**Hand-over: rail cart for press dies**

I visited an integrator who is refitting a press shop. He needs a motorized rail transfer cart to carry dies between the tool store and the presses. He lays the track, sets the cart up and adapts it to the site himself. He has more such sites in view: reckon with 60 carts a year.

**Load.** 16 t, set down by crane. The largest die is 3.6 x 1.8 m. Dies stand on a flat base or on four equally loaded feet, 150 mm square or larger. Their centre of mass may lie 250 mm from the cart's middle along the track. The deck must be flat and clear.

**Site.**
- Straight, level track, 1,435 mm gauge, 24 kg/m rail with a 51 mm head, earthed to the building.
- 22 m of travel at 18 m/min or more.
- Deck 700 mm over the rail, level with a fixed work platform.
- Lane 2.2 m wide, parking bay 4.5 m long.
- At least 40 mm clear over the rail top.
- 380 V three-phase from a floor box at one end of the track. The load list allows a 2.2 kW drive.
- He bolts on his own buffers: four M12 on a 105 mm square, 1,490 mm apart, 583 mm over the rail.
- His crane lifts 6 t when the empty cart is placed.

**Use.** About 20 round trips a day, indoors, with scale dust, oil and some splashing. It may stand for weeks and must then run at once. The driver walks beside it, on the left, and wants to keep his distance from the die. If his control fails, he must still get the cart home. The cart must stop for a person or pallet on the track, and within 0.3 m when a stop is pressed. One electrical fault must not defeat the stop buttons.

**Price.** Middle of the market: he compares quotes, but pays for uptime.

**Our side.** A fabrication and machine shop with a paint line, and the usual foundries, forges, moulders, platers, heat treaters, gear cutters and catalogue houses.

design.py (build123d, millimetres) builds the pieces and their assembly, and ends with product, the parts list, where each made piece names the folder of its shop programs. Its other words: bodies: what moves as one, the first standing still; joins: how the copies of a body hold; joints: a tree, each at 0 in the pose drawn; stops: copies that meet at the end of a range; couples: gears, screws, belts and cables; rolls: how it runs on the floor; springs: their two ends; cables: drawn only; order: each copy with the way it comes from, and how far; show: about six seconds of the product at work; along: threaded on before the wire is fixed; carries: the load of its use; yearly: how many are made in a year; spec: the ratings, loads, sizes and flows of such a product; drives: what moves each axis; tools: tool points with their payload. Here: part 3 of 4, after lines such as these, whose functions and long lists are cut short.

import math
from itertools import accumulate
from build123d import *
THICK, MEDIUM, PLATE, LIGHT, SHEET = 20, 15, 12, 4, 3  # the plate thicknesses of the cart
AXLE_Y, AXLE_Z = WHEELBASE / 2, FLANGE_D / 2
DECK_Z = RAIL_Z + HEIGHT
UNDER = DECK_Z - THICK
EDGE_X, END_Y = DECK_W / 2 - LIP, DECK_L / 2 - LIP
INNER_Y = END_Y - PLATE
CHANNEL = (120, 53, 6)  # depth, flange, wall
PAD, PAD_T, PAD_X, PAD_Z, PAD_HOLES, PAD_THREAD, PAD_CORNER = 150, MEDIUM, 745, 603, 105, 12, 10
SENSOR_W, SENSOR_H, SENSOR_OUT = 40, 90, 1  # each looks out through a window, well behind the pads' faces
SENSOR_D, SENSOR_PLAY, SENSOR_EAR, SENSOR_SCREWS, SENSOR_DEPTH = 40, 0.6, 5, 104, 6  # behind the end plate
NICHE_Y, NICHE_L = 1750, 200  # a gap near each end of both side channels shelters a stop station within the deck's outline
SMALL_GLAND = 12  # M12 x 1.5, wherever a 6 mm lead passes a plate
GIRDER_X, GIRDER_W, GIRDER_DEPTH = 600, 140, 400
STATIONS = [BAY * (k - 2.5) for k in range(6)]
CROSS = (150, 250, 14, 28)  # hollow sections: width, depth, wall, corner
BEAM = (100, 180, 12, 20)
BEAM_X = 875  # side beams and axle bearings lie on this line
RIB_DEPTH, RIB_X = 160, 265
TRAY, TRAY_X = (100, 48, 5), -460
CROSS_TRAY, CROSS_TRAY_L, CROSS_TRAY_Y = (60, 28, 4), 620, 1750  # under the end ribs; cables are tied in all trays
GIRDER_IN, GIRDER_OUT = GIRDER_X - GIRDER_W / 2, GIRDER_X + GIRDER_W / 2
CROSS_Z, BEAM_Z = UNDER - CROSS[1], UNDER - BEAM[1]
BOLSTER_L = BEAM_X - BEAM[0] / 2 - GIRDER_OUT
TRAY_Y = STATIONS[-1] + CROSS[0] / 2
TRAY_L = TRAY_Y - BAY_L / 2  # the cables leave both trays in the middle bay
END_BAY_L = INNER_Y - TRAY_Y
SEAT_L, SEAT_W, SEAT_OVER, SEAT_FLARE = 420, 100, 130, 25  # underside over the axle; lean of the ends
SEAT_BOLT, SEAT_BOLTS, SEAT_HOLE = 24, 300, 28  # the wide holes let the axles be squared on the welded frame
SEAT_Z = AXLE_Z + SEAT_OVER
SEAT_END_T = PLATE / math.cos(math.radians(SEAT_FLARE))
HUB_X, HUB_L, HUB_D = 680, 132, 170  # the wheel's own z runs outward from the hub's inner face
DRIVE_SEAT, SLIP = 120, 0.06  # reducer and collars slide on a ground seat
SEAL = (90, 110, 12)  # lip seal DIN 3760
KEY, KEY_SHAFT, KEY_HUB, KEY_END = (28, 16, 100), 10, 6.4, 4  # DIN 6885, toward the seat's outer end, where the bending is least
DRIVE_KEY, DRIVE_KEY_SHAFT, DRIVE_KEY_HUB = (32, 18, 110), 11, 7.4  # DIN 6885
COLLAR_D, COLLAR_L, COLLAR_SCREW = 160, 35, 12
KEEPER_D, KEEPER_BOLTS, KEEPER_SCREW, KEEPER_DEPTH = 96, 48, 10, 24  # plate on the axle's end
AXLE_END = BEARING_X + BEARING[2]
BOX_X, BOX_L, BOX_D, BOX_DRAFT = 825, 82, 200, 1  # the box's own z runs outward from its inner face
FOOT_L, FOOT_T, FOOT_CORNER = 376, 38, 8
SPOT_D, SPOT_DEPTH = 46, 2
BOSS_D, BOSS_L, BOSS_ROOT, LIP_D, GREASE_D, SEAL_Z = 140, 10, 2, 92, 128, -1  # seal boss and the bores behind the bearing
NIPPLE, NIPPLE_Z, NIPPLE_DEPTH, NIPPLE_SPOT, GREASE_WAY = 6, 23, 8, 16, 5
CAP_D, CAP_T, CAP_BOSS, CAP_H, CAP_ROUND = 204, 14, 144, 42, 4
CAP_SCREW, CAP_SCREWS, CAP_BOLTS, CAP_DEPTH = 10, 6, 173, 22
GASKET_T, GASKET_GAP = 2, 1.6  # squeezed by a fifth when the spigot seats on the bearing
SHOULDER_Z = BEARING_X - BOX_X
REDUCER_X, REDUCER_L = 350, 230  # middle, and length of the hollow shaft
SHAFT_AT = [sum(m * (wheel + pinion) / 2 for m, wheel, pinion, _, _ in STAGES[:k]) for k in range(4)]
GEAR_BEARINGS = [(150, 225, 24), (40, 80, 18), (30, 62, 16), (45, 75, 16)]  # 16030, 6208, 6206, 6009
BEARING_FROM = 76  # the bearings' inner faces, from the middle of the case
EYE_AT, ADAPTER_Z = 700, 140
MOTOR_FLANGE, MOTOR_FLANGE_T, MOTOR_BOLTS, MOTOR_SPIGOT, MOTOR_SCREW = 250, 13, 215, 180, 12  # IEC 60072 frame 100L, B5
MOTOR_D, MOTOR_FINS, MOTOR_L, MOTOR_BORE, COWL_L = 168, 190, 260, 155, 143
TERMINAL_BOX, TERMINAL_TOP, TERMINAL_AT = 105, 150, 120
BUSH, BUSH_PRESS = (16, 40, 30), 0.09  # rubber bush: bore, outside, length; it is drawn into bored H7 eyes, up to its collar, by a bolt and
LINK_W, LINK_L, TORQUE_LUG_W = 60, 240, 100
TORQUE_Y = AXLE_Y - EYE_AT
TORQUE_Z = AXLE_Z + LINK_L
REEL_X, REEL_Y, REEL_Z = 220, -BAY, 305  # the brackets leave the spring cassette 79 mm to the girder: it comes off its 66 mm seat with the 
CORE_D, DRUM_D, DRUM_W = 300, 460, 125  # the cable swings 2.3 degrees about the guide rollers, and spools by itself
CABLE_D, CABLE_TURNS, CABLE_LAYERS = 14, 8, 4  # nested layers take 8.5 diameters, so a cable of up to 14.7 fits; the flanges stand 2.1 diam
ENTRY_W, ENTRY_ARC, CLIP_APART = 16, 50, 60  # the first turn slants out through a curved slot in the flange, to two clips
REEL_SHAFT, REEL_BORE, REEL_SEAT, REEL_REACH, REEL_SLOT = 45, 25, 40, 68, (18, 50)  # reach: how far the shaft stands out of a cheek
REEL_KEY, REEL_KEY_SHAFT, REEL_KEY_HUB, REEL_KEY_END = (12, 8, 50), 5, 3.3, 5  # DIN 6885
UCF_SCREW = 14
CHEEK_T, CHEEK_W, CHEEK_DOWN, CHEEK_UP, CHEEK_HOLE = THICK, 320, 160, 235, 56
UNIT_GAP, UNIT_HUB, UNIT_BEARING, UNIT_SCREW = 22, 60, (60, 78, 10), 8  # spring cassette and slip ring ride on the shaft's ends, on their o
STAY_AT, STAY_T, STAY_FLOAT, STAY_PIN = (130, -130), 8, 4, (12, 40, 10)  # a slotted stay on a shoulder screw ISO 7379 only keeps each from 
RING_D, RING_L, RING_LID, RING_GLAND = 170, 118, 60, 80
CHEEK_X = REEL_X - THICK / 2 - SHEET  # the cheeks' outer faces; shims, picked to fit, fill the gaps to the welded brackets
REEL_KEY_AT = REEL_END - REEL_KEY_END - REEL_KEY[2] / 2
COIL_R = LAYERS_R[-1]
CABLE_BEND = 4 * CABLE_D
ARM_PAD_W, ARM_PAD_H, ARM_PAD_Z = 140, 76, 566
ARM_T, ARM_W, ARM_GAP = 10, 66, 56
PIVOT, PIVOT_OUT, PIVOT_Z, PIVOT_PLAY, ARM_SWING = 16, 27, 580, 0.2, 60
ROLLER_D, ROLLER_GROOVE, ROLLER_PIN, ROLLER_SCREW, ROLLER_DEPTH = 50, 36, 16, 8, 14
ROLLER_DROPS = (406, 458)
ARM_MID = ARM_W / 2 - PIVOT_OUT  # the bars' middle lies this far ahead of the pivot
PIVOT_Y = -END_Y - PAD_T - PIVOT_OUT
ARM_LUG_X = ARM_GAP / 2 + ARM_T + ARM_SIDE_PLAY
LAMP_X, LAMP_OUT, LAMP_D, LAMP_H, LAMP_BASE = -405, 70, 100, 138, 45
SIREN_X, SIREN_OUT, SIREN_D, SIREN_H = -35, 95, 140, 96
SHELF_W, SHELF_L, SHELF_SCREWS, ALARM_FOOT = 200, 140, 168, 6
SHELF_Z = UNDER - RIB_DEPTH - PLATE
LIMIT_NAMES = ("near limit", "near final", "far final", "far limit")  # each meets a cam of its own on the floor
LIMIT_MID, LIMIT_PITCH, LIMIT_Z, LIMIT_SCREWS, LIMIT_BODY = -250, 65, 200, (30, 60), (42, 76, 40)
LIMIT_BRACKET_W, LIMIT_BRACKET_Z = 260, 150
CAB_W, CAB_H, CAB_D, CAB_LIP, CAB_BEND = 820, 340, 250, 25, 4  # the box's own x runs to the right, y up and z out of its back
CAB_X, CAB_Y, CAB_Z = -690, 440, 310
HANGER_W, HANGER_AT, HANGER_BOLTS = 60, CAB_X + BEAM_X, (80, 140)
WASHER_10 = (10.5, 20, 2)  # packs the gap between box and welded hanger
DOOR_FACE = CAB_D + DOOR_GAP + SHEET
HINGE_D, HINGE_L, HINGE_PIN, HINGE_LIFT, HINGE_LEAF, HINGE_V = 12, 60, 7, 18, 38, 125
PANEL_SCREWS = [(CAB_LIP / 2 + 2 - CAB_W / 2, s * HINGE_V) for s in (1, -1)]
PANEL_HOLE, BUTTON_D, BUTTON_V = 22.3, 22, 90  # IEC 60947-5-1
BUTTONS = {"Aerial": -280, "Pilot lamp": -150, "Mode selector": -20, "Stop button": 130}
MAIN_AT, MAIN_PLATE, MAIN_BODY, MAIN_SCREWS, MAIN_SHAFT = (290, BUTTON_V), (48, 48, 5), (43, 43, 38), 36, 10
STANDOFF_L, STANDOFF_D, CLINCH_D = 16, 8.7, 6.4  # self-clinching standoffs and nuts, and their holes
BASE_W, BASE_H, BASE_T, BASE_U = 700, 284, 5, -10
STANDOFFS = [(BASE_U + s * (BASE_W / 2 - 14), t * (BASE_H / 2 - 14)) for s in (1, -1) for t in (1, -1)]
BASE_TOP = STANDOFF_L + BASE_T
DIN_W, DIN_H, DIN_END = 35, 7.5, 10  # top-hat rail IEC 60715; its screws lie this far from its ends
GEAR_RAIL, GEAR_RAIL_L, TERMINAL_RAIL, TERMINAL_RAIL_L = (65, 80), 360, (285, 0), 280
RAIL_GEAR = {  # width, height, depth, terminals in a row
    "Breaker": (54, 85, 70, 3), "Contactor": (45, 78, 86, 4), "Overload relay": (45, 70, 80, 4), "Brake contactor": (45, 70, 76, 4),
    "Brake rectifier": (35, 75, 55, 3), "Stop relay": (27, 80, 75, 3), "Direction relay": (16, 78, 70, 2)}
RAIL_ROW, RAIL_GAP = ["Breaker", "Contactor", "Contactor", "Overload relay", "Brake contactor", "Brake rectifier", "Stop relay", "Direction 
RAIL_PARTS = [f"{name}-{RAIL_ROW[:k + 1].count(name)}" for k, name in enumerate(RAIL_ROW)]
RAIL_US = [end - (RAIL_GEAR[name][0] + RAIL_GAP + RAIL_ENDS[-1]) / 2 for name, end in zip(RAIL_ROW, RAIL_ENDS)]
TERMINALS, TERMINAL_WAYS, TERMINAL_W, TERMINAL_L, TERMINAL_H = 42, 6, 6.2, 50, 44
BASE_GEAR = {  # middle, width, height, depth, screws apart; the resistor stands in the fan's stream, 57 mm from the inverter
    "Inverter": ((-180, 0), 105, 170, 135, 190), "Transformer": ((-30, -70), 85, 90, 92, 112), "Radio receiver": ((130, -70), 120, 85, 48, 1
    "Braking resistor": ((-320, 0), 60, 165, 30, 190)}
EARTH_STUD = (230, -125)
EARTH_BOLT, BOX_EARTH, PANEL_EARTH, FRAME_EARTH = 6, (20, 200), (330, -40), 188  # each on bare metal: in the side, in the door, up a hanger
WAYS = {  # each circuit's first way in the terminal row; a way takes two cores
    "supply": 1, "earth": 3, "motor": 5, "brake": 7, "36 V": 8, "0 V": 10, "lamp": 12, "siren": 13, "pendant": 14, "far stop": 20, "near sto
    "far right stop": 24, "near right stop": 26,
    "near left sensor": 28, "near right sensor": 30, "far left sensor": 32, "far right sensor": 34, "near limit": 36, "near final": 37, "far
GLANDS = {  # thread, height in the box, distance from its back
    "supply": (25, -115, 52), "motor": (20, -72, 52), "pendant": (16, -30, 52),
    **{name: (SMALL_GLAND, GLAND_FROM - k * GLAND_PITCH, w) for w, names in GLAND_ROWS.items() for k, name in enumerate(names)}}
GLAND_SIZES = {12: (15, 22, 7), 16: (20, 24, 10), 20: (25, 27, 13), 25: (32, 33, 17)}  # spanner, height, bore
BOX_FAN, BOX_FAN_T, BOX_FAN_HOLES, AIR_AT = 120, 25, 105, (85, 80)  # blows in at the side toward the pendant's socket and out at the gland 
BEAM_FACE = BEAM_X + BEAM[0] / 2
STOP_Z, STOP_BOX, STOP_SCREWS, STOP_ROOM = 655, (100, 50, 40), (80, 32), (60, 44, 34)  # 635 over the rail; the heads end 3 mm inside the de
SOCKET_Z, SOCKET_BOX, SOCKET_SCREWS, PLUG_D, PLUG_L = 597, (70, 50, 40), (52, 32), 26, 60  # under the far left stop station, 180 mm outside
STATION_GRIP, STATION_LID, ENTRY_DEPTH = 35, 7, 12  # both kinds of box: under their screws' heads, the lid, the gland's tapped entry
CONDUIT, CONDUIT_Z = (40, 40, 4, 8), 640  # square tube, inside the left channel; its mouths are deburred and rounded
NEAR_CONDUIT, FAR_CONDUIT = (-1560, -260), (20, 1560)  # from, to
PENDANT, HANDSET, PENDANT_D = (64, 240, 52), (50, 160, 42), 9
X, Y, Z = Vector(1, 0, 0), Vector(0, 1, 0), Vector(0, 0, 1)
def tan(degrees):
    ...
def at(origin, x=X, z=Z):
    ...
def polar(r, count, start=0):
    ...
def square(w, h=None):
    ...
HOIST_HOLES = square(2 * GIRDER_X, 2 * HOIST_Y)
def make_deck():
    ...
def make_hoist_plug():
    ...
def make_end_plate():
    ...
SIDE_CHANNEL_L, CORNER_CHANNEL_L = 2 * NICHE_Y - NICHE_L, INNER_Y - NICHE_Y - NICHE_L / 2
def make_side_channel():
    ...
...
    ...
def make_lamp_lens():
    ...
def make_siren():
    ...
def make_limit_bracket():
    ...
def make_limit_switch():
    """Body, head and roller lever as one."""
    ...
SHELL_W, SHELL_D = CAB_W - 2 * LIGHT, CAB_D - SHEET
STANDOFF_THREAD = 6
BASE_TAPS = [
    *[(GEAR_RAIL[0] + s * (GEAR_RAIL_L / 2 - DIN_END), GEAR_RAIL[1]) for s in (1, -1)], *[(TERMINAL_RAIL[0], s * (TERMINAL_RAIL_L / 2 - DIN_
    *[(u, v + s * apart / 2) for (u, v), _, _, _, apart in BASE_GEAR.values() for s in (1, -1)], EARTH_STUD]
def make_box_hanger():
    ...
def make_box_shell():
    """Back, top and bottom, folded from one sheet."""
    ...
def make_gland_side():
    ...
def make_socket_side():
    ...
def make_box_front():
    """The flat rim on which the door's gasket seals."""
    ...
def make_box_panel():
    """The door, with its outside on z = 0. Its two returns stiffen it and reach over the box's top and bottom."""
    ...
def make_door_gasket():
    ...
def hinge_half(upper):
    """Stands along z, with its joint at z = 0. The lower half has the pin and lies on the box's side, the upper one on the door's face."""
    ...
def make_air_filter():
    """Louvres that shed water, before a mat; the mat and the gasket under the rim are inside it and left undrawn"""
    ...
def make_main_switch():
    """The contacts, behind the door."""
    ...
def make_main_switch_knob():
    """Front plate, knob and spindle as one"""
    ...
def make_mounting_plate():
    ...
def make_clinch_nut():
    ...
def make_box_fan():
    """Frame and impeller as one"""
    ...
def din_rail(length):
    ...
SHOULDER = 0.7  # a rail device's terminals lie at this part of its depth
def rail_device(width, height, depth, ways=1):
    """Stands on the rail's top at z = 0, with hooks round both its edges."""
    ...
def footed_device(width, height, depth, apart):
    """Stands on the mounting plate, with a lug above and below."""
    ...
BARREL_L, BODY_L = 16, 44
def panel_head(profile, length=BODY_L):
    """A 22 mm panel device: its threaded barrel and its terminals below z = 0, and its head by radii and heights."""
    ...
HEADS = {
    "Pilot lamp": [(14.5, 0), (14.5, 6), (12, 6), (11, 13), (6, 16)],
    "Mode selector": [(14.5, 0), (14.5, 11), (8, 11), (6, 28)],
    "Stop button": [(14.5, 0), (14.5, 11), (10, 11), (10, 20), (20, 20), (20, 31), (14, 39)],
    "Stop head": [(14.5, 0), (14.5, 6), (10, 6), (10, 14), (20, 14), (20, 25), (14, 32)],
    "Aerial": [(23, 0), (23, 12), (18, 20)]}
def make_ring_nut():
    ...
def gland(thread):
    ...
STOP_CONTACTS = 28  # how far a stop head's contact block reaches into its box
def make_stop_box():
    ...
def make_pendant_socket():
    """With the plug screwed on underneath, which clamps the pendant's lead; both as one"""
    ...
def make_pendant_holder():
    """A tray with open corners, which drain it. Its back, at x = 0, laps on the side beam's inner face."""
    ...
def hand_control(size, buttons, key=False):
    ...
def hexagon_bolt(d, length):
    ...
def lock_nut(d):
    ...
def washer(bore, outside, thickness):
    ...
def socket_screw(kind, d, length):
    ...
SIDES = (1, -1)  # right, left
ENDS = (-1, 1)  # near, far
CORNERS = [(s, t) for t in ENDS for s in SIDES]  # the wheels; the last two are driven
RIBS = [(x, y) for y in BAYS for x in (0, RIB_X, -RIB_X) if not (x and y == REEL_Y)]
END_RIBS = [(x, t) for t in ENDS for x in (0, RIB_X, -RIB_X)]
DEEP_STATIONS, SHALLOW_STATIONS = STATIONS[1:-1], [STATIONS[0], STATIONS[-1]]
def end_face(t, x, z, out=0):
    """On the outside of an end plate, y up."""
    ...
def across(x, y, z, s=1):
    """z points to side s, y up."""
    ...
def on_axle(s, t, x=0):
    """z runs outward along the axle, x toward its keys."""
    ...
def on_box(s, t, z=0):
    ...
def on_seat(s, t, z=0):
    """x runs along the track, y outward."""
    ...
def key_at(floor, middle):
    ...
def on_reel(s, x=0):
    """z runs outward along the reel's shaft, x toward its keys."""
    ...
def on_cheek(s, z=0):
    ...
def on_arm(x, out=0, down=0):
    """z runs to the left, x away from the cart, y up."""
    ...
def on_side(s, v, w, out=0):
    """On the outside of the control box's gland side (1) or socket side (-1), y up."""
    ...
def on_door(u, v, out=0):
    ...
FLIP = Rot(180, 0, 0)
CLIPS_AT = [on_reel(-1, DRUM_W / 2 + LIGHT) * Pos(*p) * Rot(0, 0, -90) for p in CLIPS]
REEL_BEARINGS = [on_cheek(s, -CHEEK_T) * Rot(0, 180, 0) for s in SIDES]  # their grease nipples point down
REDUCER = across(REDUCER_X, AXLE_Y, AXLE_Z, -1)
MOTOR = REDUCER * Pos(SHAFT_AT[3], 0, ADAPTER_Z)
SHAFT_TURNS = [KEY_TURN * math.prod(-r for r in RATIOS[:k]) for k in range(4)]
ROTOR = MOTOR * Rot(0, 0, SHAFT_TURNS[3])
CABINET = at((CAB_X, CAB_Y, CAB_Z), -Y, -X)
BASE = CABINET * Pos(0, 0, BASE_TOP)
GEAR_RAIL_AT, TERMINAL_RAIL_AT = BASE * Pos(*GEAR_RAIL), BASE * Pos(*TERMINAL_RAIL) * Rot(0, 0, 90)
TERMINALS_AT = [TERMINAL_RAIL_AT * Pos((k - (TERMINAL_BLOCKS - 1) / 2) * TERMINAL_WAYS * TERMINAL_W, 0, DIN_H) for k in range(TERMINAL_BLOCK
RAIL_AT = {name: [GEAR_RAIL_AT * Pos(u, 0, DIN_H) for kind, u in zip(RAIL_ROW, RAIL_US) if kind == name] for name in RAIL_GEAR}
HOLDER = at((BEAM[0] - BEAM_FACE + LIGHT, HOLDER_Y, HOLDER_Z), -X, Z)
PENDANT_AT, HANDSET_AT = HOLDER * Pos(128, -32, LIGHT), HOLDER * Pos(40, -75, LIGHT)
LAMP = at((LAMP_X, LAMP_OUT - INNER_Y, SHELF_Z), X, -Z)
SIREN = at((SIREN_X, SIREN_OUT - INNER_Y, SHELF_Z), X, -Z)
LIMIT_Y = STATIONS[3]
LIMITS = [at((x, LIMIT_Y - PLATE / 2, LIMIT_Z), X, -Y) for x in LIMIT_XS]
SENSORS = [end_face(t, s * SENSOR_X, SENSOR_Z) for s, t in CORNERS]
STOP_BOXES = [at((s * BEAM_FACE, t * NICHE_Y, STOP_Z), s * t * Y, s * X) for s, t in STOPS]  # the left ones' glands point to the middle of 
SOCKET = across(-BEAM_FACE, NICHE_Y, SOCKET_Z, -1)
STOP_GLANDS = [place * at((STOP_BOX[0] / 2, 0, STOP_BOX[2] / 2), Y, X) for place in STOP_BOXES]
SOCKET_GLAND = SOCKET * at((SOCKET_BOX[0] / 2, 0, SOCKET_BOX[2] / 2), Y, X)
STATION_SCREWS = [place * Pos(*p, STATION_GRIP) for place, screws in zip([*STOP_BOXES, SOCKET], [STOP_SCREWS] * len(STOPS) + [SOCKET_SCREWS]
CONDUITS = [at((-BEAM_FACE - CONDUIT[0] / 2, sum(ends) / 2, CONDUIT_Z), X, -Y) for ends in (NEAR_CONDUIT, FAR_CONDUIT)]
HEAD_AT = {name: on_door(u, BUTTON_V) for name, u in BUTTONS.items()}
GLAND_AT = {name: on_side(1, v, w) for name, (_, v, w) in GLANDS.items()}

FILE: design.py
MOTOR_GLAND_AT = {name: MOTOR * Pos(x, MOTOR_GLAND_Y, TERMINAL_AT + TERMINAL_BOX / 2) for name, (_, x) in MOTOR_GLANDS.items()}
RING_GLAND_AT = on_cheek(-1) * at((0, RING_D / 2 + 4, RING_GLAND), X, Y)
SMALL_GLANDS = [name for name, size in GLANDS.items() if size[0] == SMALL_GLAND]
LEAD_GLANDS = [place * FLIP * Pos(Z=PLATE) for place in (LAMP, SIREN)]
FILTERS = [on_side(s, *AIR_AT) for s in (-1, 1)]  # inlet, outlet
HINGES = [CABINET * at(((CAB_W + HINGE_D) / 2, s * HINGE_V, DOOR_FACE + HINGE_D / 2), X, Y) for s in SIDES]
EARTH_BOLTS = [(on_side(1, *BOX_EARTH), LIGHT), (on_door(*PANEL_EARTH), SHEET)]  # head, wall
HANGER_OUT = WASHER_10[2] + PLATE
FRAME_EARTH_AT = on_side(1, FRAME_EARTH, HANGER_AT, HANGER_OUT)
HANGER_HOLES = [on_side(s, v, HANGER_AT, HANGER_OUT) for s in SIDES for v in HANGER_BOLTS]
TORQUE_PINS = [across(REDUCER_X - BUSH[2] / 2 - PLATE, TORQUE_Y, z, -1) for z in (AXLE_Z, TORQUE_Z)]
WASHER_24, WASHER_12 = (25, 44, 4), (13, 24, 2.5)  # the motor's washers spread a bolt's 38 kN to 140 MPa on its aluminium flange
MOTOR_HOLES = [MOTOR * Pos(*p, MOTOR_FLANGE_T) for p in polar(MOTOR_BOLTS / 2, 4, 45)]


def copies(piece, places):
    return [place * piece for place in places]


if __name__ == "__main__":
    assembly = Compound(children=[
        Pos(0, 0, UNDER) * make_deck(),  # Deck-1
        *copies(make_hoist_plug(), [Pos(*p, DECK_Z) for p in HOIST_HOLES]),  # Hoist plug
        *copies(make_end_plate(), [end_face(t, 0, UNDER, -PLATE) for t in ENDS]),  # End plate
        *copies(make_side_channel(), [at((s * EDGE_X, 0, UNDER - CHANNEL[0] / 2), -Z, s * Y) for s in SIDES]),  # Side channel
        *copies(make_corner_channel(), [at((s * EDGE_X, t * (INNER_Y - CORNER_CHANNEL_L / 2), UNDER - CHANNEL[0] / 2), -Z, s * Y) for s, t in CORNERS]),  # Corner channel
        CONDUITS[0] * make_near_conduit(),  # Near conduit-1
        CONDUITS[1] * make_far_conduit(),  # Far conduit-1
        *copies(make_buffer_pad(), [end_face(t, s * PAD_X, PAD_Z) for s, t in CORNERS]),  # Buffer pad
        *copies(make_girder_top(), [Pos(s * GIRDER_X, 0, UNDER - THICK) for s in SIDES]),  # Girder top
        *copies(make_girder_web(), [across(s * x, 0, UNDER - THICK, s) for s in SIDES for x in (GIRDER_IN, GIRDER_OUT - MEDIUM)]),  # Girder web
        *copies(make_girder_bottom(), [at((s * GIRDER_X, 0, UNDER - GIRDER_DEPTH), Y) for s in SIDES]),  # Girder bottom
        *copies(make_deep_diaphragm(), [at((s * GIRDER_X, y + PLATE / 2, UNDER - THICK), X, -Y) for s in SIDES for y in DEEP_STATIONS]),  # Deep diaphragm
        *copies(make_shallow_diaphragm(), [at((s * GIRDER_X, y + PLATE / 2, UNDER - THICK), X, -Y) for s in SIDES for y in SHALLOW_STATIONS]),  # Shallow diaphragm
        *copies(make_cross_member(), [across(0, y, UNDER - CROSS[1] / 2) for y in STATIONS]),  # Cross member
        *copies(make_bolster(), [across(s * (GIRDER_OUT + BOLSTER_L / 2), y, UNDER - BEAM[1] / 2) for s in SIDES for y in STATIONS]),  # Bolster
        *copies(make_side_beam(), [at((s * BEAM_X, 0, UNDER - BEAM[1] / 2), -s * X, s * Y) for s in SIDES]),  # Side beam
        *copies(make_deck_rib(), [at((x, y, UNDER - RIB_DEPTH / 2), X, -Y) for x, y in RIBS]),  # Deck rib
        *copies(make_end_rib(), [at((x, t * (INNER_Y - END_BAY_L / 2), UNDER - RIB_DEPTH / 2), X, -Y) for x, t in END_RIBS]),  # End rib
        *copies(make_cable_tray(), [at((TRAY_X, t * (TRAY_Y - TRAY_L / 2), CROSS_Z - TRAY[1]), X, -Y) for t in ENDS]),  # Cable tray
        *copies(make_cross_tray(), [across(0, t * CROSS_TRAY_Y, UNDER - RIB_DEPTH - CROSS_TRAY[1]) for t in ENDS]),  # Cross tray
        *copies(make_seat_plate(), [on_seat(s, t) for s, t in CORNERS]),  # Seat plate
        *copies(make_seat_web(), [across(s * (BEAM_X - PLATE / 2), t * AXLE_Y, SEAT_Z + PLATE, s) for s, t in CORNERS]),  # Seat web
        *copies(make_seat_end(), [on_seat(s, t, PLATE) * Rot(0, 0, turn) * Pos((SEAT_L - SEAT_END_T) / 2, 0) * Rot(0, SEAT_FLARE, 0) for s, t in CORNERS for turn in (0, 180)]),  # Seat end
        *copies(make_seat_gusset(), [at((s * BEAM_X + w * PLATE / 2, t * AXLE_Y + w * PLATE / 2, SEAT_Z + PLATE), w * X, -w * Y) for s, t in CORNERS for w in (1, -1)]),  # Seat gusset
        *copies(make_seat_shim(), [on_seat(s, t, -SHEET) for s, t in CORNERS]),  # Seat shim
        *copies(make_wheel(), [on_axle(s, t, HUB_X) for s, t in CORNERS]),  # Wheel
        on_axle(1, -1) * make_idle_axle(),  # Idle axle-1
        on_axle(1, 1) * make_drive_axle(),  # Drive axle-1
        *copies(parallel_key(KEY), [on_axle(1, t) * key_at(*key) for t in ENDS for key in WHEEL_KEYS]),  # Axle key
        on_axle(1, 1) * key_at(*REDUCER_KEY) * parallel_key(DRIVE_KEY),  # Reducer key-1
        *copies(make_collar(), [on_axle(1, 1, REDUCER_X + s * (REDUCER_L + COLLAR_L) / 2 - COLLAR_L / 2) for s in (-1, 1)]),  # Collar
        *copies(socket_screw("set", COLLAR_SCREW, 20), [on_axle(1, 1, REDUCER_X + s * (REDUCER_L + COLLAR_L) / 2) * at((-(DRIVE_SEAT - SLIP) / 2 - 20, 0, 0), Y, -X) for s in (-1, 1)]),  # Collar screw
        *copies(make_keeper_plate(), [on_axle(s, t, AXLE_END) for s, t in CORNERS]),  # Keeper plate
        *copies(hexagon_bolt(KEEPER_SCREW, 30), [on_axle(s, t, AXLE_END + PLATE) * Pos(*p) for s, t in CORNERS for p in polar(KEEPER_BOLTS / 2, 3)]),  # Keeper screw
        *copies(make_bearing_box(), [on_box(s, t) for s, t in CORNERS]),  # Bearing box
        *copies(lip_seal(*SEAL, RIM_GRIP), [on_box(s, t, SEAL_Z) for s, t in CORNERS]),  # Axle seal
        *copies(make_axle_bearing_outer(), [on_box(s, t, SHOULDER_Z) for s, t in CORNERS]),  # Axle bearing outer
        *copies(make_axle_bearing_inner(), [on_box(s, t, SHOULDER_Z) for s, t in CORNERS]),  # Axle bearing inner
        *copies(make_cap_gasket(), [on_box(s, t, BOX_L) for s, t in CORNERS]),  # Cap gasket
        *copies(make_bearing_cap(), [on_box(s, t, BOX_L + GASKET_GAP) for s, t in CORNERS]),  # Bearing cap
        *copies(socket_screw("countersunk", CAP_SCREW, 30), [on_box(s, t, BOX_L + GASKET_GAP + CAP_T) * Pos(*p) for s, t in CORNERS for p in polar(CAP_BOLTS / 2, CAP_SCREWS)]),  # Cap screw
        *copies(make_grease_nipple_nipple(), [on_box(s, t) * at((0, SPOT_DEPTH - BOX_D / 2, NIPPLE_Z), X, -Y) for s, t in CORNERS]),  # Grease nipple
        *copies(hexagon_bolt(SEAT_BOLT, 90), [on_seat(s, t, SPOT_DEPTH - FOOT_T - SHEET) * Pos(*p) * FLIP for s, t in CORNERS for p in SEAT_HOLES]),  # Seat bolt
        *copies(washer(*WASHER_24), [on_seat(s, t, PLATE) * Pos(*p) for s, t in CORNERS for p in SEAT_HOLES]),  # Seat washer
        *copies(lock_nut(SEAT_BOLT), [on_seat(s, t, PLATE + WASHER_24[2]) * Pos(*p) for s, t in CORNERS for p in SEAT_HOLES]),  # Seat nut
        REDUCER * reducer_case(1),  # Reducer upper case-1
        REDUCER * reducer_case(-1),  # Reducer lower case-1
        REDUCER * Rot(0, 0, SHAFT_TURNS[0]) * gear_shaft(0),  # Reducer output shaft-1
        REDUCER * Pos(SHAFT_AT[1], 0) * Rot(0, 0, SHAFT_TURNS[1]) * gear_shaft(1),  # Reducer slow shaft-1
        REDUCER * Pos(SHAFT_AT[2], 0) * Rot(0, 0, SHAFT_TURNS[2]) * gear_shaft(2),  # Reducer fast shaft-1
        REDUCER * Pos(SHAFT_AT[3], 0) * Rot(0, 0, SHAFT_TURNS[3]) * gear_shaft(3),  # Reducer input shaft-1

        *copies(ball_bearing(*GEAR_BEARINGS[0]), [REDUCER * at((SHAFT_AT[0], 0, s * BEARING_FROM), X, s * Z) for s in SIDES]),  # Reducer output bearing
        *copies(ball_bearing(*GEAR_BEARINGS[1]), [REDUCER * at((SHAFT_AT[1], 0, s * BEARING_FROM), X, s * Z) for s in SIDES]),  # Reducer slow bearing
        *copies(ball_bearing(*GEAR_BEARINGS[2]), [REDUCER * at((SHAFT_AT[2], 0, s * BEARING_FROM), X, s * Z) for s in SIDES]),  # Reducer fast bearing
        *copies(ball_bearing(*GEAR_BEARINGS[3]), [REDUCER * at((SHAFT_AT[3], 0, s * BEARING_FROM), X, s * Z) for s in SIDES]),  # Reducer input bearing
        *copies(lip_seal(*OUTPUT_SEAL), [REDUCER * at((0, 0, s * (OUTPUT_END - 2)), X, -s * Z) for s in SIDES]),  # Reducer output seal
        REDUCER * at((SHAFT_AT[3], 0, ADAPTER_Z - 20), X, -Z) * lip_seal(*INPUT_SEAL),  # Reducer input seal-1
        MOTOR * make_motor_housing(),  # Motor housing-1
        MOTOR * make_motor_stator(),  # Motor stator-1
        ROTOR * make_motor_rotor(),  # Motor rotor-1
        *copies(ball_bearing(*MOTOR_BEARING), [MOTOR * Pos(Z=z) for z in (MOTOR_SHIELD - MOTOR_BEARING[2], MOTOR_L - MOTOR_SHIELD)]),  # Motor bearing
        ROTOR * Pos(Z=BRAKE_AT[0]) * make_brake_disc(),  # Brake disc-1
        MOTOR * Pos(Z=BRAKE_AT[1]) * make_brake_plate(),  # Brake plate-1
        MOTOR * Pos(Z=BRAKE_AT[2]) * make_brake_coil(),  # Brake coil-1
        ROTOR * Pos(Z=FAN_AT) * make_motor_fan(),  # Motor fan-1
        MOTOR * Pos(Z=MOTOR_L - 30) * make_motor_cowl(),  # Motor cowl-1
        *copies(washer(*WASHER_12), MOTOR_HOLES),  # Motor washer
        *copies(hexagon_bolt(MOTOR_SCREW, 35), [place * Pos(Z=WASHER_12[2]) for place in MOTOR_HOLES]),  # Motor bolt
        across(REDUCER_X - THICK / 2, TORQUE_Y, TORQUE_Z) * make_torque_lug(),  # Torque lug-1
        *copies(make_rubber_bush(), [across(REDUCER_X, TORQUE_Y, z) for z in (AXLE_Z, TORQUE_Z)]),  # Rubber bush
        *copies(make_torque_link(), [at((REDUCER_X + s * BUSH[2] / 2, TORQUE_Y, AXLE_Z + LINK_L / 2), Z, s * X) for s in SIDES]),  # Torque link
        *copies(hexagon_bolt(BUSH[0], 80), TORQUE_PINS),  # Torque bolt
        *copies(lock_nut(16), [*[pin * FLIP * Pos(Z=BUSH[2] + 2 * PLATE) for pin in TORQUE_PINS], on_arm(-ARM_LUG_X - PLATE)]),  # Lock nut
        *copies(make_reel_bracket(), [on_cheek(s, SHEET) for s in SIDES]),  # Reel bracket
        *copies(make_reel_shim(), [on_cheek(s) for s in SIDES]),  # Reel shim
        *copies(make_reel_cheek(), [on_cheek(s, -CHEEK_T) for s in SIDES]),  # Reel cheek
        *copies(hexagon_bolt(16, 40), [on_cheek(s, SHEET + THICK) * Pos(*p) for s in SIDES for p in BRACKET_HOLES]),  # Reel bolt
        on_reel(1) * make_reel_shaft(),  # Reel shaft-1
        at((0, REEL_Y, REEL_Z), -Y, Z) * make_drum_core(),  # Drum core-1
        *copies(make_drum_flange(), [on_reel(s, DRUM_W / 2) for s in SIDES]),  # Drum flange
        on_reel(1) * make_wound_cable(),  # Wound cable-1
        *copies(make_cable_clip(), CLIPS_AT),  # Cable clip
        *copies(socket_screw("button", 5, 8), [place * Pos(P_CLIP_SCREW, 0, 2 * P_CLIP_T) for place in CLIPS_AT]),  # Clip screw
        *copies(make_ucf_housing(), REEL_BEARINGS),  # Reel bearing housing
        *copies(make_ucf_outer_ring(), REEL_BEARINGS),  # Reel bearing outer
        *copies(make_ucf_inner_ring(), REEL_BEARINGS),  # Reel bearing inner
        *copies(hexagon_bolt(UCF_SCREW, 35), [on_cheek(s, -CHEEK_T - UCF_G) * Pos(*p) * FLIP for s in SIDES for p in square(UCF_E)]),  # Reel bearing bolt
        *copies(parallel_key(REEL_KEY), [on_reel(s) * key_at(REEL_SEAT / 2 - REEL_KEY_SHAFT, REEL_KEY_AT) for s in SIDES]),  # Reel key
        on_cheek(1) * make_spring_case(),  # Spring case-1
        on_reel(1, CHEEK_X) * make_spring_arbor(),  # Spring arbor-1
        *copies(make_spiral_spring(), [on_reel(1, CHEEK_X + z) for z in SPIRALS_Z]),  # Spiral spring
        *copies(make_spring_barrel(), [on_reel(1, CHEEK_X + z) for z in SPIRALS_Z[:-1]]),  # Spring barrel
        *copies(ball_bearing(*UNIT_BEARING), [on_cheek(1, z) for z in SPRING_BEARINGS_Z]),  # Cassette bearing
        on_cheek(-1) * make_slip_ring_housing(),  # Slip ring housing-1
        on_reel(-1, CHEEK_X) * make_slip_ring_rotor(),  # Slip ring rotor-1
        on_cheek(-1) * make_slip_ring_brushes(),  # Slip ring brushes-1
        on_cheek(-1, RING_END) * make_slip_ring_lid(),  # Slip ring lid-1
        *copies(ball_bearing(*UNIT_BEARING), [on_cheek(-1, z) for z in RING_BEARINGS_Z]),  # Slip ring bearing
        *copies(socket_screw("set", UNIT_SCREW, 10), [on_reel(s, CHEEK_X + UNIT_SCREW_Z) * at((-(REEL_SEAT - REEL_FIT) / 2 - 10, 0, 0), Y, -X) for s in SIDES]),  # Reel set screw
        *copies(make_stay_pin(), [on_cheek(s) * Pos(*STAY_AT) for s in SIDES]),  # Stay pin
        end_face(-1, 0, ARM_PAD_Z) * make_arm_pad(),  # Arm pad-1
        *copies(make_arm_lug(), [on_arm(ARM_LUG_X + PLATE), on_arm(-ARM_LUG_X)]),  # Arm lug
        *copies(make_arm_bar(), [on_arm(ARM_GAP / 2 + ARM_T), on_arm(-ARM_GAP / 2)]),  # Arm bar
        on_arm(ARM_GAP / 2) * make_arm_tube(),  # Arm tube-1
        on_arm(ARM_LUG_X + PLATE) * FLIP * hexagon_bolt(PIVOT, 130),  # Pivot bolt-1
        *copies(make_roller_pin(), [on_arm(ARM_GAP / 2, ARM_MID, drop) for drop in ROLLER_DROPS]),  # Roller pin
        *copies(make_guide_roller(), [on_arm(ROLLER_L / 2, ARM_MID, drop) for drop in ROLLER_DROPS]),  # Guide roller
        *copies(socket_screw("button", ROLLER_SCREW, 20), [across(s * (ARM_GAP / 2 + ARM_T), PIVOT_Y - ARM_MID, PIVOT_Z - drop, s) for s in SIDES for drop in ROLLER_DROPS]),  # Roller screw
        *copies(make_sensor_housing(), SENSORS),  # Sensor housing
        *copies(make_sensor_optics(), [place * Pos(0, SENSOR_FACE_UP, SENSOR_OUT - SENSOR_RECESS) for place in SENSORS]),  # Sensor optics
        *copies(socket_screw("cap", 5, 10), [place * Pos(0, s * SENSOR_SCREWS / 2, -PLATE - SENSOR_EAR) * FLIP for place in SENSORS for s in SIDES]),  # Sensor screw
        *copies(make_alarm_shelf(), [Pos(x, -INNER_Y, SHELF_Z) for x in (LAMP_X, SIREN_X)]),  # Alarm shelf
        LAMP * make_lamp_base(),  # Lamp base-1
        LAMP * Pos(Z=LAMP_BASE) * make_lamp_lens(),  # Lamp lens-1
        SIREN * make_siren(),  # Siren-1
        *copies(socket_screw("cap", 6, 16), [place * Pos(s * SHELF_SCREWS / 2, 0, ALARM_FOOT) for place in (LAMP, SIREN) for s in SIDES]),  # Alarm screw
        at((LIMIT_MID, LIMIT_Y + PLATE / 2, LIMIT_BRACKET_Z), X, -Y) * make_limit_bracket(),  # Limit bracket-1
        *copies(make_limit_switch(), LIMITS),  # Limit switch
        *copies(socket_screw("cap", 5, 50), [place * Pos(s * LIMIT_SCREWS[0] / 2, s * LIMIT_SCREWS[1] / 2, LIMIT_BODY[2]) for place in LIMITS for s in SIDES]),  # Limit screw
        *copies(make_box_hanger(), [on_side(s, 0, HANGER_AT, WASHER_10[2]) for s in SIDES]),  # Box hanger
        CABINET * make_box_shell(),  # Box shell-1
        CABINET * at((CAB_W / 2, 0, 0), Z, -X) * make_gland_side(),  # Gland side-1
        CABINET * at((-SHELL_W / 2, 0, 0), Z, -X) * make_socket_side(),  # Socket side-1
        CABINET * Pos(Z=SHELL_D) * make_box_front(),  # Box front-1
        CABINET * Pos(Z=CAB_D) * make_door_gasket(),  # Door gasket-1
        *copies(hinge_half(False), HINGES),  # Hinge pin
        *copies(hinge_half(True), HINGES),  # Hinge eye
        *copies(hexagon_bolt(10, 35), HANGER_HOLES),  # Hanger bolt
        *copies(washer(*WASHER_10), [place * FLIP * Pos(Z=PLATE) for place in HANGER_HOLES]),  # Hanger washer
        *copies(lock_nut(10), [place * FLIP * Pos(Z=HANGER_OUT + LIGHT) for place in HANGER_HOLES]),  # Hanger nut
        *copies(washer(STANDOFF_THREAD, STANDOFF_D, STANDOFF_L), [CABINET * Pos(*p) for p in STANDOFFS]),  # Standoff
        *copies(make_clinch_nut(), [CABINET * Pos(*p, SHELL_D) * FLIP for p in PANEL_SCREWS]),  # Clinch nut
        *copies(make_air_filter(), FILTERS),  # Air filter
        FILTERS[0] * FLIP * Pos(Z=LIGHT) * make_box_fan(),  # Box fan-1
        *copies(socket_screw("button", 4, 40), [FILTERS[0] * Pos(*p, LIGHT) for p in square(BOX_FAN_HOLES)]),  # Fan screw
        *copies(socket_screw("button", 4, 16), [FILTERS[1] * Pos(*p, LIGHT) for p in square(BOX_FAN_HOLES)]),  # Filter screw
        *copies(lock_nut(4), [place * FLIP * Pos(*p, z) for place, z in zip(FILTERS, (LIGHT + BOX_FAN_T, LIGHT)) for p in square(BOX_FAN_HOLES)]),  # Fan nut
        *copies(hexagon_bolt(EARTH_BOLT, 16), [*[place for place, _ in EARTH_BOLTS], FRAME_EARTH_AT]),  # Earth bolt
        *copies(lock_nut(EARTH_BOLT), [place * FLIP * Pos(Z=wall) for place, wall in EARTH_BOLTS]),  # Earth nut
        BASE * Pos(Z=-BASE_T) * make_mounting_plate(),  # Mounting plate-1
        *copies(socket_screw("button", STANDOFF_THREAD, 12), [BASE * Pos(*p) for p in STANDOFFS]),  # Plate screw
        GEAR_RAIL_AT * din_rail(GEAR_RAIL_L),  # Gear rail-1
        TERMINAL_RAIL_AT * din_rail(TERMINAL_RAIL_L),  # Top-hat rail-1
        *copies(rail_device(*RAIL_GEAR["Breaker"]), RAIL_AT["Breaker"]),  # Breaker
        *copies(rail_device(*RAIL_GEAR["Contactor"]), RAIL_AT["Contactor"]),  # Contactor
        *copies(rail_device(*RAIL_GEAR["Overload relay"]), RAIL_AT["Overload relay"]),  # Overload relay
        *copies(rail_device(*RAIL_GEAR["Brake contactor"]), RAIL_AT["Brake contactor"]),  # Brake contactor
        *copies(rail_device(*RAIL_GEAR["Brake rectifier"]), RAIL_AT["Brake rectifier"]),  # Brake rectifier
        *copies(rail_device(*RAIL_GEAR["Stop relay"]), RAIL_AT["Stop relay"]),  # Stop relay
        *copies(rail_device(*RAIL_GEAR["Direction relay"]), RAIL_AT["Direction relay"]),  # Direction relay
        *copies(rail_device(TERMINAL_WAYS * TERMINAL_W - 0.2, TERMINAL_L, TERMINAL_H, TERMINAL_WAYS), TERMINALS_AT),  # Terminal block
        *copies(rail_device(8, TERMINAL_L - 6, 30), [TERMINAL_RAIL_AT * Pos(s * (TERMINALS * TERMINAL_W / 2 + 4), 0, DIN_H) for s in SIDES]),  # End clamp
        BASE * Pos(*BASE_GEAR["Inverter"][0]) * footed_device(*BASE_GEAR["Inverter"][1:]),  # Inverter-1
        BASE * Pos(*BASE_GEAR["Transformer"][0]) * footed_device(*BASE_GEAR["Transformer"][1:]),  # Transformer-1
        BASE * Pos(*BASE_GEAR["Radio receiver"][0]) * footed_device(*BASE_GEAR["Radio receiver"][1:]),  # Radio receiver-1
        BASE * Pos(*BASE_GEAR["Braking resistor"][0]) * footed_device(*BASE_GEAR["Braking resistor"][1:]),  # Braking resistor-1
        *copies(socket_screw("button", 5, 8), [BASE * Pos(*p, z) for p, z in zip(BASE_TAPS, [1] * 4 + [SHEET] * 2 * len(BASE_GEAR))]),  # Gear screw
        BASE * Pos(*EARTH_STUD) * socket_screw("cap", 5, 8),  # Earth screw-1
        on_door(0, 0) * FLIP * make_box_panel(),  # Box panel-1
        *copies(socket_screw("cap", 5, 16), [on_door(*p) for p in PANEL_SCREWS]),  # Panel screw
        on_door(*MAIN_AT, -SHEET) * make_main_switch(),  # Main switch-1
        on_door(*MAIN_AT) * make_main_switch_knob(),  # Main switch knob-1
        *copies(socket_screw("button", 4, 16), [on_door(*MAIN_AT, MAIN_PLATE[2]) * Pos(*p) for p in square(MAIN_SCREWS)]),  # Switch screw
        HEAD_AT["Pilot lamp"] * panel_head(HEADS["Pilot lamp"]),  # Pilot lamp-1
        HEAD_AT["Mode selector"] * panel_head(HEADS["Mode selector"]),  # Mode selector-1
        HEAD_AT["Stop button"] * panel_head(HEADS["Stop button"]),  # Stop button-1
        HEAD_AT["Aerial"] * panel_head(HEADS["Aerial"], BARREL_L),  # Aerial-1
        *copies(make_ring_nut(), [place * FLIP * Pos(Z=SHEET) for place in HEAD_AT.values()]),  # Ring nut
        *copies(gland(25), [GLAND_AT["supply"], RING_GLAND_AT]),  # Supply gland
        *copies(gland(20), [GLAND_AT["motor"], MOTOR_GLAND_AT["motor"]]),  # Motor gland
        *copies(gland(SMALL_GLAND), [*[GLAND_AT[name] for name in SMALL_GLANDS], MOTOR_GLAND_AT["brake"], *LEAD_GLANDS, *STOP_GLANDS]),  # Small gland
        *copies(gland(GLANDS["pendant"][0]), [GLAND_AT["pendant"], SOCKET_GLAND]),  # Pendant gland
        *copies(make_stop_box(), STOP_BOXES),  # Stop box
        *copies(panel_head(HEADS["Stop head"], STOP_CONTACTS), [place * Pos(Z=STOP_BOX[2]) for place in STOP_BOXES]),  # Stop head
        SOCKET * make_pendant_socket(),  # Pendant socket-1
        *copies(socket_screw("cap", 5, 45), STATION_SCREWS),  # Station screw
        HOLDER * make_pendant_holder(),  # Pendant holder-1
        PENDANT_AT * hand_control(PENDANT, 5, key=True),  # Pendant-1
        HANDSET_AT * hand_control(HANDSET, 4),  # Radio handset-1
    ])


# ================================================================ cables
# Supply rails
#   380 V three-phase, 6 A (9 A for a minute): the site's floor box with isolator, 16 A fuse and residual current breaker (not part of the cart),
#     trailing cable 4 x 2.5, drum, slip ring 4 x 25 A, "supply", main switch 25 A on the door, breaker C16.
#   36 V AC, 2.1 A of 2.8: from the fused 100 VA transformer behind the breaker to "36 V" and "0 V", for coils, relays, receiver, pendant, sensors, lamp, siren and box fan.
#     "0 V" is earthed, so a lead that is pinched to the frame blows the fuse.
#   170 V DC, 0.2 A: from the fused rectifier behind both main contactors and the brake contactor.
# Motor, 5 A rated and 7.5 A peak: breaker, two 12 A contactors in series, inverter 2.2 kW (ramps of 3 s), overload relay, "motor" 4 x 2.5.
#   The inverter's chopper puts a loaded stop's 0.8 kJ into the braking resistor, which takes 2.2 kW at 750 V.
# Brake coil, 30 W: the brake contactor breaks the rectifier's mains with one pole, and its 170 V with two in series; then "brake".
#   The inverter's brake relay switches only that contactor's 36 V coil, and the inverter trips if the auxiliary contact doesn't follow.
#   The brake's springs close it whenever any of the three contactors drops, and stop the loaded cart in 0.2 m.
# Emergency stop, two channels that the stop relay watches for bridges and cross faults: "far stop", "near stop", "far right stop", "near right stop", the door's stop button,
#   the pendant's stop, and the receiver's two stop contacts, which only the selector's pendant position bridges.
#   The stop relay's three outputs feed the coils of the two main contactors and of the brake contactor.
# Fault chain, in the stop relay's supply: "36 V", "near final", "far final", the overload contact, the resistor's thermal switch, the inverter's fault relay.
# Reset: the pendant's button or the handset's start button, through the selector and the mirror contacts of all three contactors; it acts on release, and starts nothing.
# Travel, hold-to-run: pendant or receiver, selector, that end's two obstacle sensors, its working limit, its direction relay, the inverter's input.
#   An obstacle, a working limit (on a cam 2 m long) or a break in the radio signal drops only that relay: the cart ramps down in 0.5 m and needs no reset.
#   The receiver's stop contacts open on the handset's stop, or when the signal has been lost for 2 s.
# Final limits, one for each end, on cams 1 m past the working limits'. To back off, the pendant's spring-return key bridges each through the NC contact
#   of the direction relay that leads toward it: a command toward that end, or a welded relay, opens the bridge.
# Lamp and siren: "36 V", the inverter's run relay, "lamp" and "siren", "0 V". The box fan runs while the breaker is on.
# The motor has no encoder, and its fan is on its shaft.
# Earth: the fourth core, "earth", and from there the mounting plate, the box, its door and the frame, each by a screw of its own; the motor by its fourth core.
def spot(place, x=0, y=0, z=0):
    return (place * Pos(x, y, z)).position


def run(d, turns, body="frame", finish="black rubber"):
    """A cable along straight lines, with a bend of four diameters at each turn."""
    turns = [Vector(p) for p in turns]
    ways = [(b - a).normalized() for a, b in zip(turns, turns[1:])]
    through = [(turns[0], ways[0])]
    for turn, into, out in zip(turns[1:], ways, ways[1:]):
        back = 4 * d * tan(into.get_angle(out) / 2)
        through += [(turn - into * back, into), (turn + out * back, out)]
    through.append((turns[-1], ways[-1]))
    through = [pair for k, pair in enumerate(through) if k == 0 or (pair[0] - through[k - 1][0]).length > 0.5]
    return {"d": d, "finish": finish, "through": [[body, [round(v, 1) for v in p], [round(v, 3) for v in way]] for p, way in through]}


def laid(d, place, through, body="frame"):
    """A cable through (point, way) pairs given in the frame of place."""
    return {"d": d, "finish": "black rubber", "through": [
        [body, [round(v, 1) for v in spot(place, *p)], [round(v, 3) for v in (spot(place, *way) - spot(place)).normalized()]] for p, way in through]}


LANES = {  # diameter, and place across the trays
    "supply": (CABLE_D, -36), "motor": (12, -21), "brake": (6, -10), "far right sensor": (6, -2), "near right sensor": (6, 6),
    "lamp": (6, 14), "siren": (6, 22), "near left sensor": (6, 30), "far left sensor": (6, 38),
    "near right stop": (6, -10), "far right stop": (6, 30)}  # these two share their lanes with leads from the other end, which turn down before they meet
GLAND_Y = CAB_Y - CAB_W / 2
DROPS = {  # where each cable passes under the left girder; they are tied together there
    "pendant": GLAND_Y - 70, "motor": GLAND_Y - 80, "supply": GLAND_Y - 100,
    **{name: GLAND_Y - 120 - 8 * k for k, name in enumerate(sorted(SMALL_GLANDS, key=lambda name: name in ("far stop", "near stop")))}}
TRAY_FLOOR = CROSS_Z - TRAY[1] + TRAY[2]
OVER_TRAY = UNDER - RIB_DEPTH - 20  # cables cross under the ribs at this height
OVER_SHELF = SHELF_Z + PLATE + 55
TERMINAL_TOP_W = BASE_TOP + DIN_H + SHOULDER * TERMINAL_H


def on_row(name, further=0, side=-1):
    """A circuit's way in the terminal row: side -1 for the box's own leads, 1 for those from the glands."""
    return (TERMINAL_RAIL[0] + side * 0.375 * TERMINAL_L, (WAYS[name] + further - (TERMINALS + 1) / 2) * TERMINAL_W, TERMINAL_TOP_W)


def into_box(name):
    """From before its gland to its own way."""
    (_, v, w), screw = GLANDS[name], on_row(name, side=1)
    edge = TERMINAL_RAIL[0] + TERMINAL_L / 2
    inside = [(CAB_W / 2 - 35, v, w), *([(edge + 15, screw[1], w), (edge, screw[1], w)] if w < TERMINAL_TOP_W else [(*screw[:2], w), screw])]
    return [(CAB_X - w, DROPS[name], CAB_Z + v), *[spot(CABINET, *p) for p in inside]]


def by_tray(name, start, over=OVER_TRAY):
    """From start across to its lane, down into the tray, along it, under the girder and into the box."""
    (d, lane), last = LANES[name], Vector(start[-1])
    x, z = TRAY_X + lane, TRAY_FLOOR + d / 2 + 0.5
    return run(d, [*start[:-1], (last.X, last.Y, over), (x, last.Y, over), (x, last.Y, z), (x, DROPS[name], z), (x, DROPS[name], CAB_Z + GLANDS[name][1]), *into_box(name)])


def from_sensor(k, y):
    back = spot(SENSORS[k], z=SENSOR_OUT - SENSOR_D)
    return [back, (back.X, y, back.Z), (back.X, y, OVER_TRAY)]


def from_alarm(place, y):
    top, z = spot(place), OVER_SHELF
    return [top, (top.X, top.Y, z), (top.X, y, z), (top.X, y, OVER_TRAY)]


def from_right_stop(place):
    """Out of its gland, down between channel and beam, under beam and girder, where it is tied, and up into the cross tray."""
    start, gap, z = spot(place, BUTTON_D / 2 - 1.5, 0, STOP_BOX[2] / 2), (BEAM_FACE + EDGE_X - CHANNEL[1]) / 2, BEAM_Z - 40
    t = math.copysign(1, start.Y)
    y, tray_y, tray_x = t * (NICHE_Y + 140), t * (CROSS_TRAY_Y + 10), CROSS_TRAY_L / 2
    return [start, (start.X, t * (NICHE_Y + 85), start.Z), (gap, y, start.Z), (gap, y, z), (GIRDER_IN - 80, y, z), (tray_x + 90, tray_y, z), (tray_x + 20, tray_y, OVER_TRAY)]


def from_motor(name, x):
    """Out of the terminal box, and up at x."""
    inside = spot(MOTOR_GLAND_AT[name], z=-30)
    return [inside, (x, inside.Y, inside.Z), (x, inside.Y, OVER_TRAY)]


def from_limit(k, name):
    top, z = spot(LIMITS[k], 0, LIMIT_BODY[1] / 2, LIMIT_BODY[2] / 2), CAB_Z + GLANDS[name][1]
    return run(6, [top, (top.X, top.Y, z), (top.X, DROPS[name], z), *into_box(name)])


def by_conduit(d, name, start, ends, out):
    """From start through the conduit between ends, so far out from the side beam, then down between channel and beam, and into the box."""
    (inner, outer), t = sorted(ends, key=abs), math.copysign(1, start.Y)
    x, z, gap = -BEAM_FACE - out, CONDUIT_Z - CONDUIT[1] / 2 + CONDUIT[2] + d / 2 + 0.5, (CHANNEL[1] - EDGE_X - BEAM_FACE) / 2
    return run(d, [start, (start.X, t * (NICHE_Y - NICHE_L / 2 + 10), start.Z), (x, outer + t * 15, z), (x, inner - t * 10, z),
                   (gap, DROPS[name], z), (gap, DROPS[name], BEAM_Z - 40), *into_box(name)])


def on_rail(copy, side, along=0):
    """A terminal of a rail device: side 1 above, -1 below."""
    k = RAIL_PARTS.index(copy)
    _, height, depth, _ = RAIL_GEAR[RAIL_ROW[k]]
    return (GEAR_RAIL[0] + RAIL_US[k] + along, GEAR_RAIL[1] + side * 0.375 * height, BASE_TOP + DIN_H + SHOULDER * depth)


def on_base(name, du, dv):
    (u, v), _, _, depth, _ = BASE_GEAR[name]
    return (u + du, v + dv, BASE_TOP + depth)


def on_button(name, side, along=0):
    return (BUTTONS[name] + along, BUTTON_V + 5 * side, DOOR_FACE - BODY_L)


def on_main(side):
    return (MAIN_AT[0] + 12 * side, MAIN_AT[1], DOOR_FACE - SHEET - MAIN_BODY[2])


def link(d, a, b, level, finish):
    """A lead inside the box, from a out to level, across, and to b."""
    return run(d, [spot(CABINET, *p) for p in (a, (*a[:2], level), (*b[:2], level), b)], finish=finish)


def wire(a, b, level, finish=None):
    return link(3, a, b, level, finish or CONTROL)


def jumper(a, b, level=76, finish=None):
    """From one way's inner screw to another's outer one; each is a circuit's name and how many ways further."""
    return link(2.5, on_row(*a), on_row(*b, side=1), level, finish or CONTROL)


POWER, CONTROL, RETURN, EARTH = "black plastic", "red plastic", "white plastic", "green plastic"
ROLLER_TOP = PIVOT_Z - ROLLER_DROPS[0] + (ROLLER_GROOVE + CABLE_D) / 2 + 0.5
ARM_Y = PIVOT_Y - ARM_MID
KNOT = [  # the loose end, tied round the arm for shipping (at work it runs between the rollers to the floor box): x, y from the arm's middle, z, and its way
    ((10, -48, 243), (0.2, -0.1, 1)), ((50, -31, 312), (0.3, 0.6, 0.7)), ((50, 30, 358), (-0.4, 0.8, 0.45)), ((0, 52, 368), (-1, 0, -0.1)),
    ((-52, 25, 345), (-0.3, -0.85, -0.4)), ((-46, -36, 310), (0.55, -0.7, -0.4)), ((18, -62, 268), (0.75, 0, -0.65)), ((30, -52, 190), (-0.2, 0.05, -1)),
    ((14, -42, 110), (0, 0.15, -1)), ((46, -14, 42), (0.6, 0.7, -0.15)), ((78, 26, 80), (0, 0.35, 0.95)), ((52, 44, 138), (-0.65, 0.15, 0.75)), ((10, 50, 165), (-0.9, 0.05, 0.4))]
SPIRAL_R, SPIRAL_COILS, SPIRAL_PITCH, SPIRAL_AT = 32, 13.5, 10, (48, 15)  # the pendant's spiral lead stretches to 2 m and draws itself in, so no slack lies on the floor
SPIRAL_Z = LIGHT + SPIRAL_R + PENDANT_D / 2 + 0.5

PENDANT_LEAD = [  # in the holder: from the plug, round the coils, into the pendant
    (spot(HOLDER.inverse() * SOCKET, 0, -SOCKET_BOX[1] / 2 - PLUG_L, SOCKET_BOX[2] / 2), -Z),
    *[(Vector(SPIRAL_AT[0], SPIRAL_AT[1] + SPIRAL_PITCH * k / 4, SPIRAL_Z) + (Z * SPIRAL_R).rotate(Axis.Y, -90 * k), (-X).rotate(Axis.Y, -90 * k)) for k in range(int(4 * SPIRAL_COILS) + 1)],
    (spot(HOLDER.inverse() * PENDANT_AT, 0, PENDANT[1] / 2, PENDANT[2] / 2), -Y)]
ENTRY_SLANT = (CABLE_D / 2 + LIGHT + P_CLIP_Z) / (ENTRY_R * math.radians(ENTRY_ARC / 2))
DRUM_LEAD = [  # from the left flange's outer face: out of the first turn, through the slot and the clips, into the shaft, and to the slip ring's gland
    (Vector(-ENTRY_R, 0, -LIGHT - CABLE_D / 2).rotate(Axis.Z, ENTRY_ARC), Y.rotate(Axis.Z, ENTRY_ARC)),
    (Vector(-ENTRY_R, 0, (P_CLIP_Z - LIGHT - CABLE_D / 2) / 2).rotate(Axis.Z, ENTRY_ARC / 2), Vector(0, 1, 0.7 * ENTRY_SLANT).rotate(Axis.Z, ENTRY_ARC / 2)),
    ((-ENTRY_R, 0, P_CLIP_Z), Y), ((2 * CABLE_BEND - ENTRY_R, 2 * CABLE_BEND, P_CLIP_Z), X), ((CABLE_BEND, 2 * CABLE_BEND, P_CLIP_Z), X),
    ((2 * CABLE_BEND, CABLE_BEND, P_CLIP_Z), -Y), ((CABLE_BEND, 0, P_CLIP_Z), -X), ((0, 0, P_CLIP_Z + CABLE_BEND), Z),
    ((0, 0, CHEEK_X + ROTOR_END + GLAND_SIZES[25][1] - DRUM_W / 2 - LIGHT), Z)]
CORES_TOP = ROTOR_END + GLAND_SIZES[25][1]
BOX_EARTH_TIP = (CAB_W / 2 - 14, BOX_EARTH[0], BOX_EARTH[1] - EARTH_BOLT / 2)
DOOR_EARTH_TIP = (*PANEL_EARTH, DOOR_FACE - 16)
SENSOR_LEADS = [name for name in WAYS if name.endswith("sensor")]
SENSOR_FEEDS = [(name, 1) for name in SENSOR_LEADS]
PENDANT_STOP, PENDANT_RESET, PENDANT_RUN, PENDANT_KEY = 0, 2, 3, 4  # the pendant's circuits, in ways from its first
MAINS_1, MAINS_2, OVERLOAD, BRAKE, RECTIFIER, STOP_RELAY, *DIRECTIONS = RAIL_PARTS[1:]
COILS = [(MAINS_1, -17), (MAINS_2, -17), (BRAKE, 17), (STOP_RELAY, 9), *[(relay, 4) for relay in DIRECTIONS]]  # each with the place of its coil's terminals

CABLES = [
    {"d": CABLE_D, "finish": "black rubber", "through": [
        ["frame", [0, REEL_Y, round(REEL_Z - COIL_R - CABLE_D, 1)], [0, -1, -0.04]], ["frame", [0, -1400, 72], [0, -1, 0.02]], ["frame", [0, -1660, 103], [0, -1, 0.22]],
        ["guide arm", [0, ARM_Y, ROLLER_TOP], [0, -1, 0.1]], *[["guide arm", [x, ARM_Y + y, z], list(way)] for (x, y, z), way in KNOT]]},
    laid(CABLE_D, on_reel(-1, DRUM_W / 2 + LIGHT), DRUM_LEAD, "reel"),
    *[run(3, [spot(on_reel(-1, CHEEK_X), *p) for p in ((x / 10, y / 10, CORES_TOP), (x / 10, y / 10, CORES_TOP + 13), (x, y, CORES_TOP + 13), (x, y, STUD_TOP))], "reel", POWER)
      for x, y in polar(STUD_R, 4)],
    by_tray("supply", [spot(on_cheek(-1), 0, 70, RING_GLAND), spot(RING_GLAND_AT)], OVER_TRAY + 10),
    by_tray("motor", from_motor("motor", -45)),
    by_tray("brake", from_motor("brake", -20)),
    by_tray("near right sensor", from_sensor(0, -CROSS_TRAY_Y - 20)),
    by_tray("near left sensor", from_sensor(1, -CROSS_TRAY_Y - 40), TRAY_FLOOR + 70),
    by_tray("far right sensor", from_sensor(2, CROSS_TRAY_Y)),
    by_tray("far left sensor", from_sensor(3, CROSS_TRAY_Y + 40), TRAY_FLOOR + 70),
    by_tray("near right stop", from_right_stop(STOP_BOXES[2])),
    by_tray("far right stop", from_right_stop(STOP_BOXES[3])),
    by_tray("lamp", [*from_alarm(LAMP, -CROSS_TRAY_Y)[:2], (LAMP_X + 60, LAMP_OUT - INNER_Y, OVER_SHELF), (LAMP_X + 60, -CROSS_TRAY_Y, OVER_SHELF), (LAMP_X + 60, -CROSS_TRAY_Y, OVER_TRAY)]),
    by_tray("siren", from_alarm(SIREN, 20 - CROSS_TRAY_Y)),
    *[from_limit(k, name) for k, name in enumerate(LIMIT_NAMES)],
    by_conduit(6, "near stop", spot(STOP_BOXES[0], BUTTON_D / 2 - 1.5, 0, STOP_BOX[2] / 2), NEAR_CONDUIT, 12),
    by_conduit(6, "far stop", spot(STOP_BOXES[1], BUTTON_D / 2 - 1.5, 0, STOP_BOX[2] / 2), FAR_CONDUIT, 28),
    by_conduit(PENDANT_D, "pendant", spot(SOCKET_GLAND, z=-ENTRY_DEPTH), FAR_CONDUIT, 12),
    laid(PENDANT_D, HOLDER, PENDANT_LEAD),
    # mains and motor
    link(7, on_row("supply"), on_main(1), 160, POWER),
    link(7, on_main(-1), on_rail("Breaker-1", 1), 150, POWER),
    link(7, on_rail("Breaker-1", -1), on_rail(MAINS_1, 1, -6), 135, POWER),
    link(7, on_rail(MAINS_1, -1, -6), on_rail(MAINS_2, 1, -6), 135, POWER),
    link(7, on_rail(MAINS_2, -1, -6), on_base("Inverter", 25, -50), 186, POWER),
    link(7, on_base("Inverter", 0, -65), on_rail(OVERLOAD, 1, -6), 196, POWER),
    link(7, on_rail(OVERLOAD, -1, -6), on_row("motor"), 135, POWER),
    link(4, on_base("Inverter", -30, -65), on_base("Braking resistor", 0, -65), 176, POWER),
    link(4, on_rail("Breaker-1", -1, -18), on_base("Transformer", -25, 30), 135, POWER),
    # brake: mains, direct current, the contactor's coil, and its answer
    link(4, on_rail(MAINS_2, -1, -6), on_rail(BRAKE, 1, -17), 165, POWER), link(4, on_rail(BRAKE, -1, -17), on_rail(RECTIFIER, 1), 128, POWER),
    link(4, on_rail(RECTIFIER, -1), on_rail(BRAKE, 1, -6), 138, POWER), link(4, on_rail(BRAKE, -1, -6), on_row("brake"), 122, POWER),
    wire(on_rail(STOP_RELAY, 1), on_base("Inverter", 40, 40), 178), wire(on_base("Inverter", 40, 48), on_rail(BRAKE, 1, 17), 174),
    wire(on_rail(BRAKE, 1, 6), on_base("Inverter", 40, 56), 182),
    # 36 V and its return
    link(4, on_base("Transformer", 25, -30), on_row("36 V"), 145, CONTROL), link(4, on_base("Transformer", 25, 30), on_row("0 V"), 150, RETURN),
    jumper(("36 V", 0), ("36 V", 1)), jumper(("0 V", 0), ("0 V", 1), finish=RETURN), jumper(("0 V", 0), ("earth", 1), 84, EARTH),
    wire(on_row("36 V"), on_base("Radio receiver", 45, -25), 100), wire(on_row("0 V"), on_base("Radio receiver", 45, -15), 96, RETURN),
    *[wire(on_row(rail), (BOX_FAN_T / 2 - SHELL_W / 2, AIR_AT[0] + dv, AIR_AT[1] + BOX_FAN / 2), 166, finish) for rail, dv, finish in (("36 V", -3, CONTROL), ("0 V", 3, RETURN))],
    *[jumper(a, b, level, finish) for rail, level, finish in (("36 V", 84, CONTROL), ("0 V", 90, RETURN)) for a, b in zip([(rail, 1), *SENSOR_FEEDS], SENSOR_FEEDS)],
